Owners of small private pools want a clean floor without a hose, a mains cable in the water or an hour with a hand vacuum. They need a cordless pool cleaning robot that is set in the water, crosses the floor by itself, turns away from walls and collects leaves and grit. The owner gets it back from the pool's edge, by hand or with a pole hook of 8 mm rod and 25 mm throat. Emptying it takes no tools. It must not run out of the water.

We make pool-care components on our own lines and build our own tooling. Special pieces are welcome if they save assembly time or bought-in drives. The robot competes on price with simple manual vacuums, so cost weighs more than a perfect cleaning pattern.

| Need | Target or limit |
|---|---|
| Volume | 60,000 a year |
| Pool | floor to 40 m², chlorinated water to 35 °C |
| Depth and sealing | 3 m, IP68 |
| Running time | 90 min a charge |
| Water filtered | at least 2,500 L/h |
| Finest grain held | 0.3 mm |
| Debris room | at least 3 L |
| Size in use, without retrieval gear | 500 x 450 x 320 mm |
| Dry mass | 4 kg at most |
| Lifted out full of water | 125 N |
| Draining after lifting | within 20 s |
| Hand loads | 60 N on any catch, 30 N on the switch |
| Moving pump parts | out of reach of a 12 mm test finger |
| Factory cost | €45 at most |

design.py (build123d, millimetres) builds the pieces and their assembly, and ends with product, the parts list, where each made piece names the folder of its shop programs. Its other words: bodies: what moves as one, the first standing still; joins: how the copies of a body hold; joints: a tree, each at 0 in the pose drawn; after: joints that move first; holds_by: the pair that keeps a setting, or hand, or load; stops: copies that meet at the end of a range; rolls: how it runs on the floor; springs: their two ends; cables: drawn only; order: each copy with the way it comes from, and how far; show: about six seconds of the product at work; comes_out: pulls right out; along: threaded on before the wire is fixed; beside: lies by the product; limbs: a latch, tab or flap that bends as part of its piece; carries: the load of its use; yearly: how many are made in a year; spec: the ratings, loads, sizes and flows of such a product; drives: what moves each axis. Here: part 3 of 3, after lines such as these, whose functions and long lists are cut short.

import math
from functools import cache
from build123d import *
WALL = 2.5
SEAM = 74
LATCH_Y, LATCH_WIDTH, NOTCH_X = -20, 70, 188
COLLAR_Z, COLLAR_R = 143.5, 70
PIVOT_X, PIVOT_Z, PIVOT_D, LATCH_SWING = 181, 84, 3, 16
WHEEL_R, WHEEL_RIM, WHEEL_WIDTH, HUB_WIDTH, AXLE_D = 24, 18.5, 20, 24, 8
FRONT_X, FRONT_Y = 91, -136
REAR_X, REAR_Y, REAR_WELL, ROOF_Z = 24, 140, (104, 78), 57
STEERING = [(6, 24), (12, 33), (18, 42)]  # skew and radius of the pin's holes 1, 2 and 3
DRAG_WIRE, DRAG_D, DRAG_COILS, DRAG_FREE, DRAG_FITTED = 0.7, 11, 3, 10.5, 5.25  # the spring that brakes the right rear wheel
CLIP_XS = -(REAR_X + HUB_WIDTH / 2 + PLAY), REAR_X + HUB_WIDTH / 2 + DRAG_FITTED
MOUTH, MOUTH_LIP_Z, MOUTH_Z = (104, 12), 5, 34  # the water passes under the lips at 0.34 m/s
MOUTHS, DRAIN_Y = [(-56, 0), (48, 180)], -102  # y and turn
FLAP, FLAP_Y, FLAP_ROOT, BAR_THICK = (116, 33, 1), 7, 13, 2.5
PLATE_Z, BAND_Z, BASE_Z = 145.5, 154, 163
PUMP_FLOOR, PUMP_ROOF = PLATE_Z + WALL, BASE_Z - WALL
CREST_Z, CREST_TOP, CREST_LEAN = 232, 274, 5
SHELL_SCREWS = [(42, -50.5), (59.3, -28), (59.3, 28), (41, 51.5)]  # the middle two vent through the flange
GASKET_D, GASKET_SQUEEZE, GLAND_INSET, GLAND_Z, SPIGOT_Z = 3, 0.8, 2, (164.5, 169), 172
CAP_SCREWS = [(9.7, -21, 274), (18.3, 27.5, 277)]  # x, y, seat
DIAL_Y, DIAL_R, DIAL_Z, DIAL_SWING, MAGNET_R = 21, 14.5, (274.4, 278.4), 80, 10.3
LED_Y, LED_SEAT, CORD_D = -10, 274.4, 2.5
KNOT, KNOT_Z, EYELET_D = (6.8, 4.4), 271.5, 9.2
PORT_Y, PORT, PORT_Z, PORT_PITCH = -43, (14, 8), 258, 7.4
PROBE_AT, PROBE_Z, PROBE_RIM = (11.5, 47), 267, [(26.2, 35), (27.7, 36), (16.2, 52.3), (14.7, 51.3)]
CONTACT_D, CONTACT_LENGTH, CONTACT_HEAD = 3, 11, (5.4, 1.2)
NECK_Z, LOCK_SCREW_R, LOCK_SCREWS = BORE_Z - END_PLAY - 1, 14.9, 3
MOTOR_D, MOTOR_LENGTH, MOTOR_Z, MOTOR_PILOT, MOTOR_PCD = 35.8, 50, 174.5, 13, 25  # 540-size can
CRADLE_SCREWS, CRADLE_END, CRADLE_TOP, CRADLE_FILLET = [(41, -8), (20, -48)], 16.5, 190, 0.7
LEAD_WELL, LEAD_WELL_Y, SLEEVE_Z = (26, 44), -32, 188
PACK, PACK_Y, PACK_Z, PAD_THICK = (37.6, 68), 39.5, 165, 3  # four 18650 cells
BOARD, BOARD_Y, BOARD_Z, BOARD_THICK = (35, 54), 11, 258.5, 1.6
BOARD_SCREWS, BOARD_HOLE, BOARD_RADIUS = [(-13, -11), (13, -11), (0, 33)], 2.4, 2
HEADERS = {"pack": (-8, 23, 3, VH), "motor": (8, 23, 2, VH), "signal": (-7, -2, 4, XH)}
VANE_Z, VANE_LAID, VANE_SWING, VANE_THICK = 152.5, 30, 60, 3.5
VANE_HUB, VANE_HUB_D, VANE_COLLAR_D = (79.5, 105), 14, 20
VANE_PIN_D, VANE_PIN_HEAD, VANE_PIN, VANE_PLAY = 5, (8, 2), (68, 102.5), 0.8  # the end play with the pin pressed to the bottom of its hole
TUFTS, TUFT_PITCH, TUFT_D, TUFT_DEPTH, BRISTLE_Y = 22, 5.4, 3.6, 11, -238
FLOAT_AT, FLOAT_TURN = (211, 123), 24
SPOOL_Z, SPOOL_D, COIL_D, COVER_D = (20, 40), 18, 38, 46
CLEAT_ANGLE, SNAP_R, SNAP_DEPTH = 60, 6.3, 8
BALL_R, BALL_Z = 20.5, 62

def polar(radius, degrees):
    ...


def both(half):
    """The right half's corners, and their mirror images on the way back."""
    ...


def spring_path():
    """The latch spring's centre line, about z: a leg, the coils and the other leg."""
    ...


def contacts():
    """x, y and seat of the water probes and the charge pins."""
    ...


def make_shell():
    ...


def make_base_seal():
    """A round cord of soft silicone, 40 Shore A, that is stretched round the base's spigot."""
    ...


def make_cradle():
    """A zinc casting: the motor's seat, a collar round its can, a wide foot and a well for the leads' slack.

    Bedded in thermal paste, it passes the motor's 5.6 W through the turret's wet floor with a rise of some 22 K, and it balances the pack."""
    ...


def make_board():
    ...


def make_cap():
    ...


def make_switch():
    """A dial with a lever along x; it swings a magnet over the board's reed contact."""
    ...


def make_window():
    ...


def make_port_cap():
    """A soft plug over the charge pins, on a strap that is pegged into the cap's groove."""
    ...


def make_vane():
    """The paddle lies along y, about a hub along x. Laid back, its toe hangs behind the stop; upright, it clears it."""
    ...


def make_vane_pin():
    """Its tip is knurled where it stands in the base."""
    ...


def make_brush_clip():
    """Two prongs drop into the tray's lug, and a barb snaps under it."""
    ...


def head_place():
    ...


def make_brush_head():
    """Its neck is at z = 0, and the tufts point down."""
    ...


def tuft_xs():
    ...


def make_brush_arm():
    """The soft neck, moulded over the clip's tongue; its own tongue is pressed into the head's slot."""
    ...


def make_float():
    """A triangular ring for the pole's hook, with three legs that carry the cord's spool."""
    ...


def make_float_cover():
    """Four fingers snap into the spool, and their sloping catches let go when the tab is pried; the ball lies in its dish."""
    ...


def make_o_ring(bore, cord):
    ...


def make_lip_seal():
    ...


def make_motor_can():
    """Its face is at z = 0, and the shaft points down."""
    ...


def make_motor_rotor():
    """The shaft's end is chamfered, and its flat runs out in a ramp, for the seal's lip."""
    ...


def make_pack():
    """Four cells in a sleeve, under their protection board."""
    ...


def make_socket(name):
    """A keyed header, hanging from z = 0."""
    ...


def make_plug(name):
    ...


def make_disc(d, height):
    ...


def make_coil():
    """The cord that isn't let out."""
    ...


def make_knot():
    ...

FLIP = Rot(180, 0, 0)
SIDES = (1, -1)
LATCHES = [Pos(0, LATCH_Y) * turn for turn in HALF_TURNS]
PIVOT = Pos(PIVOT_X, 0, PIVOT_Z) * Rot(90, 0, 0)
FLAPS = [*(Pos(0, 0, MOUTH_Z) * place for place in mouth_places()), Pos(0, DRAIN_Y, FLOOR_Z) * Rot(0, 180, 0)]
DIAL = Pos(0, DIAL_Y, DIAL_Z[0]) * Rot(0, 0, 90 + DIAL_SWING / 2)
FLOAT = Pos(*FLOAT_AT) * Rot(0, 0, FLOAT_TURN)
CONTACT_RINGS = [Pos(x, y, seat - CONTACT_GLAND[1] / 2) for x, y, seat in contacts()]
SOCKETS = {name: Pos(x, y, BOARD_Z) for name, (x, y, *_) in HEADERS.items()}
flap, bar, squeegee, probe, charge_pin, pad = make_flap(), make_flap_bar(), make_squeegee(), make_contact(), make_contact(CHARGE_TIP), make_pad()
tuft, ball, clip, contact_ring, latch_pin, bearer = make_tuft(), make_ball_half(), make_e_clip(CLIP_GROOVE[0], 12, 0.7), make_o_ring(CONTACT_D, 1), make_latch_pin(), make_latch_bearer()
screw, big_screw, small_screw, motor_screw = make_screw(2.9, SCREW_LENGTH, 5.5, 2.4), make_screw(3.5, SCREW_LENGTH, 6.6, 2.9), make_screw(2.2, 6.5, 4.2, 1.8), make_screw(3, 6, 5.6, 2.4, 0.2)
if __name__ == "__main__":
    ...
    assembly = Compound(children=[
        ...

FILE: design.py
        Pos(0, 0, PUMP_ROOF) * make_lip_seal(),  # Shaft seal-1
        Pos(0, 0, GLAND_Z[0]) * make_base_seal(),  # Base seal-1
        Location() * make_cradle(),  # Cradle-1
        *[Pos(x, y, BASE_Z + WALL) * screw for x, y in both(CRADLE_SCREWS)],  # Cradle screw
        Pos(0, 0, MOTOR_Z) * make_motor_can(),  # Motor can-1
        Pos(0, 0, MOTOR_Z) * make_motor_rotor(),  # Motor rotor-1
        *[Pos(side * MOTOR_PCD / 2, 0, MOTOR_Z - WALL) * FLIP * motor_screw for side in SIDES],  # Motor screw
        Pos(0, PACK_Y, PACK_Z) * make_pack(),  # Battery pack-1
        *[Pos(0, PACK_Y, z) * pad for z in (BASE_Z, PACK_Z + PACK[1])],  # Pack pad
        Location() * make_shell(),  # Turret shell-1

        *[Pos(x, y, PUMP_ROOF) * FLIP * screw for x, y in both(SHELL_SCREWS)],  # Shell screw
        Pos(0, 0, BOARD_Z) * make_board(),  # Board-1
        *[Pos(x, y, BOARD_Z) * FLIP * small_screw for x, y in BOARD_SCREWS],  # Board screw
        SOCKETS["pack"] * make_socket("pack"),  # Pack socket-1
        SOCKETS["pack"] * make_plug("pack"),  # Pack plug-1
        SOCKETS["motor"] * make_socket("motor"),  # Power socket-1
        SOCKETS["motor"] * make_plug("motor"),  # Power plug-1
        SOCKETS["signal"] * make_socket("signal"),  # Signal socket-1
        SOCKETS["signal"] * make_plug("signal"),  # Signal plug-1
        *[Pos(*seat) * probe for seat in contacts()[:2]],  # Water probe
        *[Pos(*seat) * charge_pin for seat in contacts()[2:]],  # Charge pin
        *[place * contact_ring for place in CONTACT_RINGS],  # Contact ring
        Pos(0, LED_Y, LED_SEAT) * make_window(),  # Lamp window-1
        DIAL * make_switch(),  # Switch-1
        DIAL * Pos(-MAGNET_R, 0) * make_disc(6, 3),  # Magnet-1
        Pos(0, DIAL_Y, CREST_TOP + 0.6) * make_o_ring(8, 1.5),  # Friction ring-1
        Pos(0, 0, KNOT_Z) * make_knot(),  # Cord knot-1
        Location() * make_cap(),  # Top cap-1
        *[Pos(*place) * screw for place in both(CAP_SCREWS)],  # Cap screw
        Location() * make_port_cap(),  # Port cap-1
        Pos(0, 0, VANE_Z) * Rot(VANE_LAID, 0, 0) * make_vane(),  # Vane-1
        Pos(-VANE_PIN[1], 0, VANE_Z) * Rot(0, -90, 0) * make_vane_pin(),  # Vane pin-1
        Location() * make_brush_clip(),  # Brush clip-1
        Location() * make_brush_arm(),  # Brush arm-1
        head_place() * make_brush_head(),  # Brush head-1
        *[head_place() * Pos(x, 0) * tuft for x in tuft_xs()],  # Tuft
        FLOAT * make_float(),  # Float-1
        FLOAT * Pos(0, 0, SPOOL_Z[0]) * make_coil(),  # Cord coil-1
        FLOAT * Pos(0, 0, SPOOL_Z[1]) * make_float_cover(),  # Float cover-1
        *[FLOAT * Pos(0, 0, BALL_Z) * turn * ball for turn in (Location(), FLIP)],  # Ball half
    ])

WHITE, BLACK, ORANGE, GREY = "#f1f1f1 plastic", "#1b1b1c plastic", "#ee6a22 plastic", "#4c5b68 plastic"
UP, DOWN, RIGHT, LEFT, FORE, AFT = [0, 0, 1], [0, 0, -1], [1, 0, 0], [-1, 0, 0], [0, -1, 0], [0, 1, 0]


def copies(name, count, first=1):
    return [f"{name}-{k}" for k in range(first, first + count)]


def made(folder, material, finish, **more):
    return {"folder": folder, "material": material, "finish": finish, **more}


def put(names, way=None, travel=40, **more):
    return {"put": [names] if isinstance(names, str) else names, **({"from": way, "travel": travel} if way else {}), **more}


def group(name, *steps):
    return {"group": name, "steps": list(steps)}


def spot(place, point):
    return list((place * Pos(point)).position)


def wire(d, colour, *points):
    """A lead inside the turret, through points (x, y, z, direction)."""
    return {"d": d, "finish": f"{colour} rubber", "through": [["turret", list(p[:3]), p[3]] for p in points]}


def plug_end(name, pin):
    """Where the lead of this pin leaves its plug."""
    x, y, pins, (pitch, *_, height) = HEADERS[name]
    return x + ((pins + 1) / 2 - pin) * pitch, y, BOARD_Z - height - 3, DOWN


def slack(x):
    """A lead's loop: over the motor, down into the cradle's well and up again."""
    middle, radius, turn = LEAD_WELL_Y - 6, 11, BASE_Z + 17
    return [(x, -24, 238, FORE), (x, middle - radius, 212, DOWN), (x, middle - radius, turn, DOWN), (x, middle, turn - radius, AFT), (x, middle + radius, turn, UP)]


TAPPING = {"bought": "TAPPING 2.9x9.5", "material": "stainless steel 316"}
MOTOR = "brushed DC motor, 540 size, 7.4 V 18 W, 2600 rpm, 0.045 N m, stainless D shaft with a clip groove"
SPRING_TIPS = spring_path()[0] @ 0, spring_path()[2] @ 1
LATCH_NAMES = "right latch", "left latch"
WHEEL_NAMES = "right front wheel", "left front wheel", "right rear wheel", "left rear wheel"
TUFT_WAY = list(-head_place().z_axis.direction)
OPEN = {"front inlet": 60, "rear inlet": 60}
CONTACTS, PLUGS = [*copies("Water probe", 2), *copies("Charge pin", 2)], ("Pack", "Power", "Signal")

product = {
    "name": "Cordless jet-driven pool floor cleaner",
    "yearly": 60000,
    "pieces": {
        "Tray": made("tray", "ABS", WHITE),
        "Weight": made("weight", "mild steel S235", "zinc steel"),
        "Weight cover": made("weight_cover", "ABS", WHITE),
        "Flap": made("flap", "silicone", "#8a8d90 rubber"),
        "Flap bar": made("flap_bar", "ABS", WHITE),
        "Drain screen": made("drain_screen", "fabric", "#dcdcdc plastic"),
        "Squeegee": made("squeegee", "TPE", "#55595c rubber"),
        "Wheel": made("wheel", "PP", BLACK),
        "Tyre": made("tyre", "TPE", BLACK),
        "Wheel pin": made("wheel_pin", "acetal (POM)", WHITE),
        "Steering carrier": made("carrier", "acetal (POM)", WHITE),
        "Rear axle": made("rear_axle", "stainless steel 316", "stainless steel"),
        "Drag spring": made("drag_spring", "stainless steel 304", "stainless steel"),
        "Steering pin": made("steering_pin", "acetal (POM)", ORANGE),
        "Filter frame": made("filter_frame", "PP", "#6f7880 plastic"),
        "Filter mesh": made("filter_mesh", "fabric", "#dcdcdc plastic"),  # polyester gauze, 250 micron
        "Deck": made("deck", "ABS", BLACK),
        "Jet ramp": made("ramp", "ABS", BLACK),
        "Stop": made("stop", "acetal (POM)", ORANGE),
        "Latch": made("latch", "ABS", ORANGE),
        "Latch bearer": made("latch_bearer", "ABS", BLACK),
        "Latch pin": made("latch_pin", "stainless steel 316", "stainless steel"),
        "Latch spring": made("latch_spring", "stainless steel 316", "stainless steel", flexible=True),
        "Slip ring": made("slip_ring", "acetal (POM)", "#2a2a2a plastic"),
        "Locking plate": made("locking_plate", "acetal (POM)", WHITE),
        "Pump plate": made("pump_plate", "ABS", ORANGE),
        "Impeller": made("impeller", "PP-GF30", BLACK),
        "Turret base": made("base", "ABS", WHITE),
        "Base seal": made("base_seal", "silicone", "#b5452f rubber"),
        "Cradle": made("cradle", "zinc", "zinc"),
        "Pack pad": made("pad", "foam", "black foam"),
        "Turret shell": made("shell", "ABS", WHITE),
        "Board": made("board", "FR4", "green"),
        "Water probe": made("water_probe", "stainless steel 316", "stainless steel"),  # its lead is spot-welded on
        "Charge pin": made("charge_pin", "stainless steel 316", "stainless steel"),  # its lead is spot-welded on
        "Lamp window": made("window", "PC", "clear"),
        "Switch": made("switch", "ABS", WHITE),
        "Top cap": made("cap", "ABS", ORANGE),
        "Port cap": made("port_cap", "TPE", "#ee6a30 rubber"),
        "Vane": made("vane", "HDPE", "#efefe9 plastic"),  # only just buoyant: it rises more slowly than the robot gets going
        "Vane pin": made("vane_pin", "stainless steel 316", "stainless steel"),
        "Brush clip": made("brush_clip", "PP", GREY),
        "Brush arm": made("brush_arm", "TPE", "#46545d rubber"),
        "Brush head": made("brush_head", "PP", GREY),
        "Float": made("float", "PP", WHITE),
        "Float cover": made("float_cover", "PP", WHITE),
        "Ball half": made("ball_half", "HDPE", ORANGE),
        **{name: TAPPING for name in ("Flap screw", "Deck screw", "Plate screw", "Cradle screw", "Shell screw", "Cap screw")},
        "Large screw": {**TAPPING, "bought": "TAPPING 3.5x9.5"},
        "Board screw": {**TAPPING, "bought": "TAPPING 2.2x6.5"},
        "Motor screw": {"bought": "ISO7045 M3x6", "material": "stainless steel 316"},  # with a locking patch
        "Washer": {"bought": "wide washer DIN 9021, 4.3 x 12 x 1", "material": "stainless steel 316", "finish": "stainless steel", "grams": 0.8},
        "E-clip": {"bought": "DIN6799 6", "material": "stainless steel 316"},
        "Shaft clip": {"bought": "DIN6799 2.3", "material": "stainless steel 316"},
        "Pin ring": {"bought": "ORING 3x2", "material": "rubber EPDM"},
        "Contact ring": {"bought": "ORING 3x1", "material": "rubber EPDM"},
        "Magnet": {"bought": "MAGNET 6x3"},  # N45, epoxy coated
        "Friction ring": {"bought": "ORING 8x1.5", "material": "rubber EPDM"},
        "Shaft seal": {"bought": "spring-loaded lip seal 3.175 x 10 x 4, NBR", "material": "rubber NBR", "finish": "black rubber", "grams": 0.5},
        "Motor can": {"bought": MOTOR, "material": "steel", "finish": "zinc steel", "grams": 115,
                      "threads": [{"male": False, "d": 3, "pitch": 0.5, "from": [side * MOTOR_PCD / 2, 0, 0], "to": [side * MOTOR_PCD / 2, 0, 5]} for side in SIDES]},
        "Motor rotor": {"bought": MOTOR, "material": "stainless steel", "finish": "stainless steel", "grams": 60},
        "Battery pack": {"bought": "lithium-ion pack 2S2P 18650, 7.4 V 5200 mAh, with protection board and thermistor, cell ends and board sealed in soft silicone under the sleeve", "material": "lithium-ion cells", "finish": "#2c63b8 plastic", "grams": 195},
        "Pack socket": {"bought": "JST VH header, 3 pins, 10 A", "material": "PA6", "finish": WHITE, "grams": 1.1},
        "Pack plug": {"bought": "JST VH latching plug, 3 pins, 10 A", "material": "PA6", "finish": WHITE, "grams": 1.1},
        "Power socket": {"bought": "JST VH header, 2 pins, 10 A", "material": "PA6", "finish": WHITE, "grams": 0.8},
        "Power plug": {"bought": "JST VH latching plug, 2 pins, 10 A", "material": "PA6", "finish": WHITE, "grams": 0.8},
        "Signal socket": {"bought": "JST XH header, 4 pins, 3 A", "material": "PA6", "finish": WHITE, "grams": 0.5},
        "Signal plug": {"bought": "JST XH plug, 4 pins, 3 A", "material": "PA6", "finish": WHITE, "grams": 0.5},
        "Tuft": {"bought": "tuft of nylon bristles, 0.15 mm", "material": "nylon bristle", "finish": "#e9e9e4 plastic", "grams": 0.3},
        "Cord coil": {"bought": "braided polyester cord 2.5 mm, 3.6 m", "material": "cord", "finish": "#e6e6ea plastic", "grams": 12},
        "Cord knot": {"bought": "knot in the polyester cord", "material": "cord", "finish": "#e6e6ea plastic", "grams": 0.1},
    },
    "bodies": {
        "tray": ["Tray-1"],
        **{name: [f"Wheel-{k}", f"Tyre-{k}"] for k, name in enumerate(WHEEL_NAMES, 1)},
        "carrier": ["Steering carrier-1", "Rear axle-1", "Drag spring-1", *copies("E-clip", 2), "Washer-1", "Large screw-1"],
        "deck": ["Deck-1", *copies("Jet ramp", 2), *copies("Stop", 2), *copies("Deck screw", 10), *copies("Latch bearer", 4), *copies("Latch pin", 2), *copies("Latch spring", 2), "Slip ring-1"],
        **{name: [latch] for name, latch in zip(LATCH_NAMES, copies("Latch", 2))},
        "turret": ["Turret base-1", "Turret shell-1", "Pump plate-1", "Locking plate-1", "Shaft seal-1", "Base seal-1", "Cradle-1", "Motor can-1", "Battery pack-1", "Board-1",
                   "Lamp window-1", "Friction ring-1", "Cord knot-1", "Top cap-1", "Port cap-1", "Vane pin-1", *CONTACTS, *(f"{kind} {half}-1" for kind in PLUGS for half in ("socket", "plug")),
                   *(copy for name, count in (("Plate screw", 7), ("Cradle screw", 4), ("Motor screw", 2), ("Pack pad", 2), ("Shell screw", 8), ("Board screw", 3), ("Cap screw", 4), ("Contact ring", 4))
                     for copy in copies(name, count))],
        "impeller": ["Motor rotor-1", "Impeller-1", "Shaft clip-1"],
        "vane": ["Vane-1"],
        "switch": ["Switch-1", "Magnet-1"],
    },
    "joins": [
        ["Drain screen-1", "Tray-1", "glue"],
        ["Weight cover-1", "Tray-1", "weld"],
        *[[copy, "Tray-1", "press"] for copy in copies("Squeegee", 4)],
        *[["Pin ring-1", copy, "press"] for copy in ("Tray-1", "Steering pin-1")],  # the ring's friction keeps the pin in the chosen hole
        *[[copy, "Tray-1", "snap"] for copy in [*copies("Wheel pin", 2), "Brush clip-1"]],
        *[[f"Tyre-{k}", f"Wheel-{k}", "overmould"] for k in (1, 2, 3, 4)],
        *[[copy, "Battery pack-1", "glue"] for copy in copies("Pack pad", 2)],  # self-adhesive
        ["Rear axle-1", "Steering carrier-1", "press"],  # onto its knurl, with a spacer between the cheeks
        ["Filter frame-1", "Filter mesh-1", "overmould"],
        ["Filter frame-1", "Tray-1", "rests"],
        ["Impeller-1", "Motor rotor-1", "press"],  # a light push fit: the flat drives, and the clip holds it on
        *[[seal, "Turret base-1", "press"] for seal in ("Shaft seal-1", "Base seal-1")],
        ["Vane pin-1", "Turret base-1", "press"],
        ["Magnet-1", "Switch-1", "glue"],
        ["Port cap-1", "Top cap-1", "press"],
        *[[copy, "Turret shell-1", "press"] for copy in CONTACTS],
        ["Lamp window-1", "Turret shell-1", "glue"],  # solvent-bonded, and the water presses it onto its seat
        *[[f"{kind} socket-1", "Board-1", "solder"] for kind in PLUGS],
        *[[f"{kind} plug-1", f"{kind} socket-1", "press"] for kind in PLUGS],  # their contacts grip and their housings latch
        ["Brush arm-1", "Brush clip-1", "overmould"],
        ["Brush head-1", "Brush arm-1", "press"],
        *[[copy, "Brush head-1", "press"] for copy in copies("Tuft", TUFTS)],  # each is driven in with an anchor wire
        ["Cord coil-1", "Float-1", "linked"],
        ["Float cover-1", "Float-1", "snap"],
        ["Ball half-1", "Ball half-2", "weld"],
        ["Ball half-2", "Float cover-1", "rests"],  # in water it slides on the cord
    ],
    "joints": [
        # The range with the pin in hole 3; holes 1 and 2 end it at 6 and 12 degrees
        {"name": "steering", "type": "hinge", "on": "tray", "moves": "carrier", "at": [0, REAR_Y, ROOF_Z + 4], "axis": UP, "range": [0, STEERING[2][0]], "holds_by": "load"},
        *[{"name": name, "type": "hinge", "on": on, "moves": name, "at": [x, y, WHEEL_R], "axis": RIGHT}
          for name, (on, x, y) in zip(WHEEL_NAMES, [(on, side * x, y) for on, x, y in (("tray", FRONT_X, FRONT_Y), ("carrier", REAR_X, REAR_Y)) for side in SIDES])],
        # The latches hold the deck; a hand presses both levers to lift it off, and it snaps on by itself
        {"name": "deck", "type": "slide", "on": "tray", "moves": "deck", "at": [0, 0, SEAM], "axis": UP, "range": [0, 80], "comes_out": True, "holds_by": "hand", "after": {name: LATCH_SWING for name in LATCH_NAMES}},
        *[{"name": name, "type": "hinge", "on": "deck", "moves": name, "at": [side * PIVOT_X, LATCH_Y, PIVOT_Z], "axis": [0, -side, 0], "range": [0, LATCH_SWING]} for name, side in zip(LATCH_NAMES, SIDES)],
        # With the vane laid back, its toe ends each half turn at a stop; the range is given with the vane upright
        {"name": "turret", "type": "hinge", "on": "deck", "moves": "turret", "at": [0, 0, COLLAR_Z - 2], "axis": UP, "after": {"vane": VANE_SWING}, "holds_by": "load"},
        {"name": "impeller", "type": "hinge", "on": "turret", "moves": "impeller", "at": [0, 0, MOTOR_Z], "axis": DOWN},
        {"name": "vane", "type": "hinge", "on": "turret", "moves": "vane", "at": [-sum(VANE_HUB) / 2, 0, VANE_Z], "axis": RIGHT, "range": [0, VANE_SWING], "holds_by": "load"},
        {"name": "switch", "type": "hinge", "on": "turret", "moves": "switch", "at": [0, DIAL_Y, DIAL_Z[0] + 2], "axis": DOWN, "range": [0, DIAL_SWING], "holds_by": ["Friction ring-1", "Switch-1"]},
    ],
    "limbs": [{"name": name, "of": flap, "box": [[-FLAP[0], -FLAP[1], -1], [FLAP[0], FLAP_ROOT, 2]], "at": spot(place, (0, FLAP_ROOT, FLAP[2] / 2)), "axis": list(-place.x_axis.direction), "range": [0, angle]}
              for name, flap, place, angle in zip(("front inlet", "rear inlet", "drain"), copies("Flap", 3), FLAPS, (60, 60, 30))],
    "stops": [
        {"joint": "steering", "at": 0, "between": ["Steering carrier-1", "Tray-1"]},
        {"joint": "steering", "at": STEERING[2][0], "between": ["Steering carrier-1", "Steering pin-1"]},
        {"joint": "deck", "at": 0, "between": ["Deck-1", "Tray-1"]},
        *[{"joint": name, "at": at, "between": [latch, "Deck-1"]} for name, latch in zip(LATCH_NAMES, copies("Latch", 2)) for at in (0, LATCH_SWING)],
        *[{"joint": "vane", "at": at, "between": ["Vane-1", "Turret base-1"]} for at in (0, VANE_SWING)],
        *[{"joint": "switch", "at": at, "between": ["Switch-1", "Turret shell-1"]} for at in (0, DIAL_SWING)],
    ],
    "springs": [*[{"copy": copy, "from": ["deck", spot(place * PIVOT, SPRING_TIPS[0])], "to": [name, spot(place * PIVOT, SPRING_TIPS[1])]}
                  for copy, name, place in zip(copies("Latch spring", 2), LATCH_NAMES, LATCHES)],
                {"copy": "Drag spring-1", "from": ["carrier", [CLIP_XS[1], REAR_Y, WHEEL_R]], "to": ["right rear wheel", [CLIP_XS[1] - DRAG_FITTED, REAR_Y, WHEEL_R]]}],
    "rolls": {"along": [0, 1, 0], "wheels": [list(pair) for pair in zip(WHEEL_NAMES, copies("Tyre", 4))]},
    # The impeller and its seal ask 0.042 N m at 2600 rpm: 2.3 A. Then 0.78 L/s leave 400 mm2 of nozzle and push with 1.5 N, for 0.18 m/s.
    # The jet passes the turret's axis at 22 mm, and turns it anticlockwise with 32 N mm. At a friction of 0.2, the jet's side load and 1.7 N of lift
    # cost 13 N mm; the suction takes 1.4 N a kPa off the lift, and the sum stays under 16 N mm up to 3 kPa, with a filter that is due for rinsing.
    "drives": [{"joint": "impeller", "by": ["Motor can-1", "Motor rotor-1"], "rated": 0.045, "peak": 0.085, "speed": 2600 * 6}],
    # Rails: pack 7.4 V, 2.3 A running and held to 4.5 A by the controller, through J1 and a 5 A fuse; logic 5 V, 20 mA, from U1, which the reed switch SW1 enables;
    #   charge 8.4 V, 2 A, from the outside adaptor through the charge pins, J3, the switch Q2 and the blocking diode D2.
    # Motor: MOSFET Q1 with shunt and flyback diode, J2, two 1 mm2 leads. Water probes: the controller's input, J3, two thin leads.
    # The pack's thermistor: J1's third lead, to a bridge with the trigger Q3 and Q4, which opens Q2 above 45 C.
    # The switch takes the supply off the controller, and Q1's gate is then pulled low. No lead crosses the swivel.
    "cables": [
        # Every lead has a loop of slack, so that the plugs go on in the open, before the board is screwed into the shell
        *[wire(d, colour, plug_end("pack", pin), (-4 - 2.3 * pin, 10, 238, FORE), *slack(-4 - 2.3 * pin), (-18 - 2 * pin, -16, 203, [-0.6, 0.8, 0.3]),
               (-28, 14, 218 - 3 * pin, [0, 1, 0.3]), (-PACK[0] / 2, 30, 222 - 3 * pin, RIGHT)) for pin, d, colour in ((1, 1.8, "red"), (2, 1.8, "black"), (3, 1.1, "white"))],
        *[wire(1.8, colour, plug_end("motor", pin), (13 - 2.5 * pin, 10, 238, FORE), *slack(13 - 2.5 * pin), (13 - 2.5 * pin, -26, 212, UP),
               (side * 10 + 3, -13, 234, [side * 0.4, 0.8, 0.6]), (side * 14, -5, 238, AFT), (side * 14, 0, MOTOR_Z + MOTOR_LENGTH + 6, DOWN)) for pin, side, colour in ((1, 1, "red"), (2, -1, "black"))],
        *[wire(1.1, "blue", plug_end("signal", pin), *slack(7 - 2 * pin), (7 - 2 * pin, -25, 215, UP), (side * 13, -13, 242, [side * 0.6, 0.8, 0.2]), (side * 19, 16, 243.5, AFT), (side * 15, 38, 246, AFT),
               (side * PROBE_AT[0], PROBE_AT[1], PROBE_Z - CONTACT_LENGTH, UP)) for pin, side in ((1, 1), (2, -1))],
        *[wire(1.4, colour, plug_end("signal", pin), *slack(6 - 2.2 * pin), (6 - 2.2 * pin, -29, 212, [0, -0.2, 1]), (side * PORT_PITCH / 2, PORT_Y, PORT_Z - CONTACT_LENGTH, UP))
          for pin, side, colour in ((3, 1, "black"), (4, -1, "red"))],
        {"d": CORD_D, "finish": "white cord", "through": [
            ["turret", [0, 0, KNOT_Z + 3], UP], ["turret", [0, 0, 281], UP], ["deck", [7, 4, 285.5], [1, 0.58, 0]], ["deck", [23, 13, 281.5], [175, 102, -170]],
            ["tray", [FLOAT_AT[0] / 2, FLOAT_AT[1] / 2, 183], [175, 102, -190]], ["tray", [FLOAT_AT[0] - 9, FLOAT_AT[1] - 5, BALL_Z + BALL_R + 7], [175, 102, -160]],
            ["tray", [*FLOAT_AT, BALL_Z + 12], DOWN], ["tray", [*FLOAT_AT, SPOOL_Z[0] - 2], DOWN],
            ["tray", spot(FLOAT * Rot(0, 0, CLEAT_ANGLE), (7.5, 0, SPOOL_Z[0] - 9.5)), [*polar(1, FLOAT_TURN + CLEAT_ANGLE), 0]], ["tray", spot(FLOAT * Rot(0, 0, CLEAT_ANGLE), (15, 0, SPOOL_Z[0])), UP]]},
    ],
    "order": [
        put("Tray-1"), put(["Weight-1", "Drain screen-1"], UP, 70), put("Weight cover-1", UP, 70),
        put(copies("Flap", 2), UP, 70), put(copies("Flap bar", 2), UP, 70), put(copies("Flap screw", 6), UP, 70),
        put(["Flap-3", *copies("Squeegee", 4)], DOWN), put("Flap bar-3", DOWN), put(copies("Flap screw", 3, 7), DOWN),
        *[group(f"wheel {k}", put(f"Wheel-{k}"), put(f"Tyre-{k}", RIGHT)) for k in (1, 2)],
        put(["@wheel 1", "@wheel 2"], DOWN, 60), put("Wheel pin-1", RIGHT, 130), put("Wheel pin-2", LEFT, 130),
        group("carrier", put("Steering carrier-1"), put("Rear axle-1", RIGHT, 90),
              *[group(f"wheel {k}", put(f"Wheel-{k}"), put(f"Tyre-{k}", RIGHT)) for k in (3, 4)],
              put("@wheel 3", RIGHT), put("@wheel 4", LEFT), put("Drag spring-1", RIGHT), put("E-clip-1", UP), put("E-clip-2", DOWN)),
        put("@carrier", DOWN, 70), put("Washer-1", UP), put("Large screw-1", UP),
        group("pin", put("Steering pin-1"), put("Pin ring-1", DOWN)), put("@pin", UP),
        group("filter", put("Filter mesh-1"), put("Filter frame-1", UP)),
        put("@filter", UP),
        group("deck", put("Deck-1"), put([*copies("Jet ramp", 2), *copies("Stop", 2), "Slip ring-1"], UP),
              *[step for k, side in enumerate(SIDES, 1) for step in (
                  group(f"latch {k}", put(f"Latch-{k}"), put([f"Latch spring-{k}", *copies("Latch bearer", 2, 2 * k - 1)], [-side, 0, 0]), put(f"Latch pin-{k}", AFT, 80)),
                  put(f"@latch {k}", path=[[0, 0, 2], [side * 50, 0, 0]]))],
              put(copies("Deck screw", 10), DOWN, 70),
              group("turret", put("Turret base-1"),
                    group("drive", put("Cradle-1"), put(["Motor can-1", "Motor rotor-1"], UP, 60), put(copies("Motor screw", 2), DOWN)),
                    put("@drive", UP), put(copies("Cradle screw", 4), UP, 70),
                    put("Shaft seal-1", DOWN),  # in plain sight, over a thin sleeve that covers the shaft's groove and flat
                    group("pack", put("Battery pack-1"), put("Pack pad-1", DOWN), put("Pack pad-2", UP)),
                    put(["@pack", "Base seal-1"], UP, 90),
                    group("shell", put("Turret shell-1"), put("Lamp window-1", UP),
                          *[step for k, copy in enumerate(CONTACTS, 1) for step in (  # each lead goes through the hole first, and is then crimped into the plug
                              group(f"contact {k}", put(copy), put(f"Contact ring-{k}", DOWN)), put(f"@contact {k}", UP))],
                          group("board", put("Board-1"), put([f"{kind} socket-1" for kind in PLUGS], DOWN), put([f"{kind} plug-1" for kind in PLUGS], DOWN)),
                          put("@board", DOWN, 110), put(copies("Board screw", 3), DOWN, 110)),
                    put("@shell", UP, 90), put(copies("Shell screw", 8), DOWN), put("Impeller-1", DOWN), put("Shaft clip-1", path=[[-4.2, 0, 0], [0, 0, -20]]),
                    put("Pump plate-1", DOWN), put(copies("Plate screw", 4), DOWN),
                    put(["Friction ring-1", "Cord knot-1"], UP),
                    group("switch", put("Switch-1"), put("Magnet-1", DOWN)),
                    put("@switch", UP), put("Top cap-1", UP), put(copies("Cap screw", 4), UP), put("Port cap-1", UP), put("Vane-1", LEFT, 50), put("Vane pin-1", LEFT, 60)),
              put("@turret", UP, 60), put("Locking plate-1", DOWN, 80), put(copies("Plate screw", LOCK_SCREWS, 5), DOWN, 80)),
        put("@deck", UP, 60),  # the tray's rim swings the latches open, and they snap shut under its ledges
        group("brush", put("Brush clip-1"), put("Brush arm-1", DOWN), put("Brush head-1", TUFT_WAY), *[put(copies("Tuft", TUFTS)[k::2], TUFT_WAY) for k in (0, 1)]),
        put("@brush", path=[[0, 0, 18], [0, -70, 0]]),
        put("Float-1", UP), put("Cord coil-1", in_place="wound"), put("Float cover-1", UP),
        group("ball", put("Ball half-2"), put("Ball half-1", UP)),
        put("@ball", UP),
    ],
    "show": [
        {"move": {"switch": DIAL_SWING}, "light": True, "seconds": 0.5},
        {"move": {"roll": -220, "impeller": 1440, "steering": STEERING[2][0], **OPEN}, "seconds": 1.6, "steady": True},
        {"move": {"vane": VANE_SWING, "impeller": 2160}, "seconds": 0.7},
        {"move": {"turret": 170, "impeller": 3240}, "seconds": 1.2, "steady": True},
        {"move": {"turret": 180, "vane": 0, "steering": 0, "impeller": 3780}, "seconds": 0.6},
        {"move": {"roll": 0, "impeller": 5220}, "seconds": 1.6, "steady": True},
    ],
    "carries": [{"on": ["Tray-1"], "newtons": 90}],  # 9 L of water and debris, on the pool's side
    "beside": ["Float-1", "Cord coil-1", "Float cover-1", *copies("Ball half", 2)],
    "spec": {
        "grams": 3500,
        "volts": 7.4, "watts": 17, "ip": 68, "run_hours": 1.5,
        "loads": [{"on": "Top cap-1", "newtons": 125, "way": UP, "at": [0, 0, KNOT_Z + KNOT[1]]},  # hauled out by its cord, with 9 L in the hull
                  {"in": "Turret shell-1", "bar": 0.3},  # 3 m of water, which presses from outside
                  *[{"joint": name, "newtons": 60} for name in LATCH_NAMES], {"joint": "switch", "newtons": 30}],
        "flows": [{"of": "water", "bar": 0.05, "in": [0, MOUTHS[0][0], MOUTH_LIP_Z + 2], "out": [0, 75, BAND_Z], "open": OPEN, "bore": 8}],
    },
}
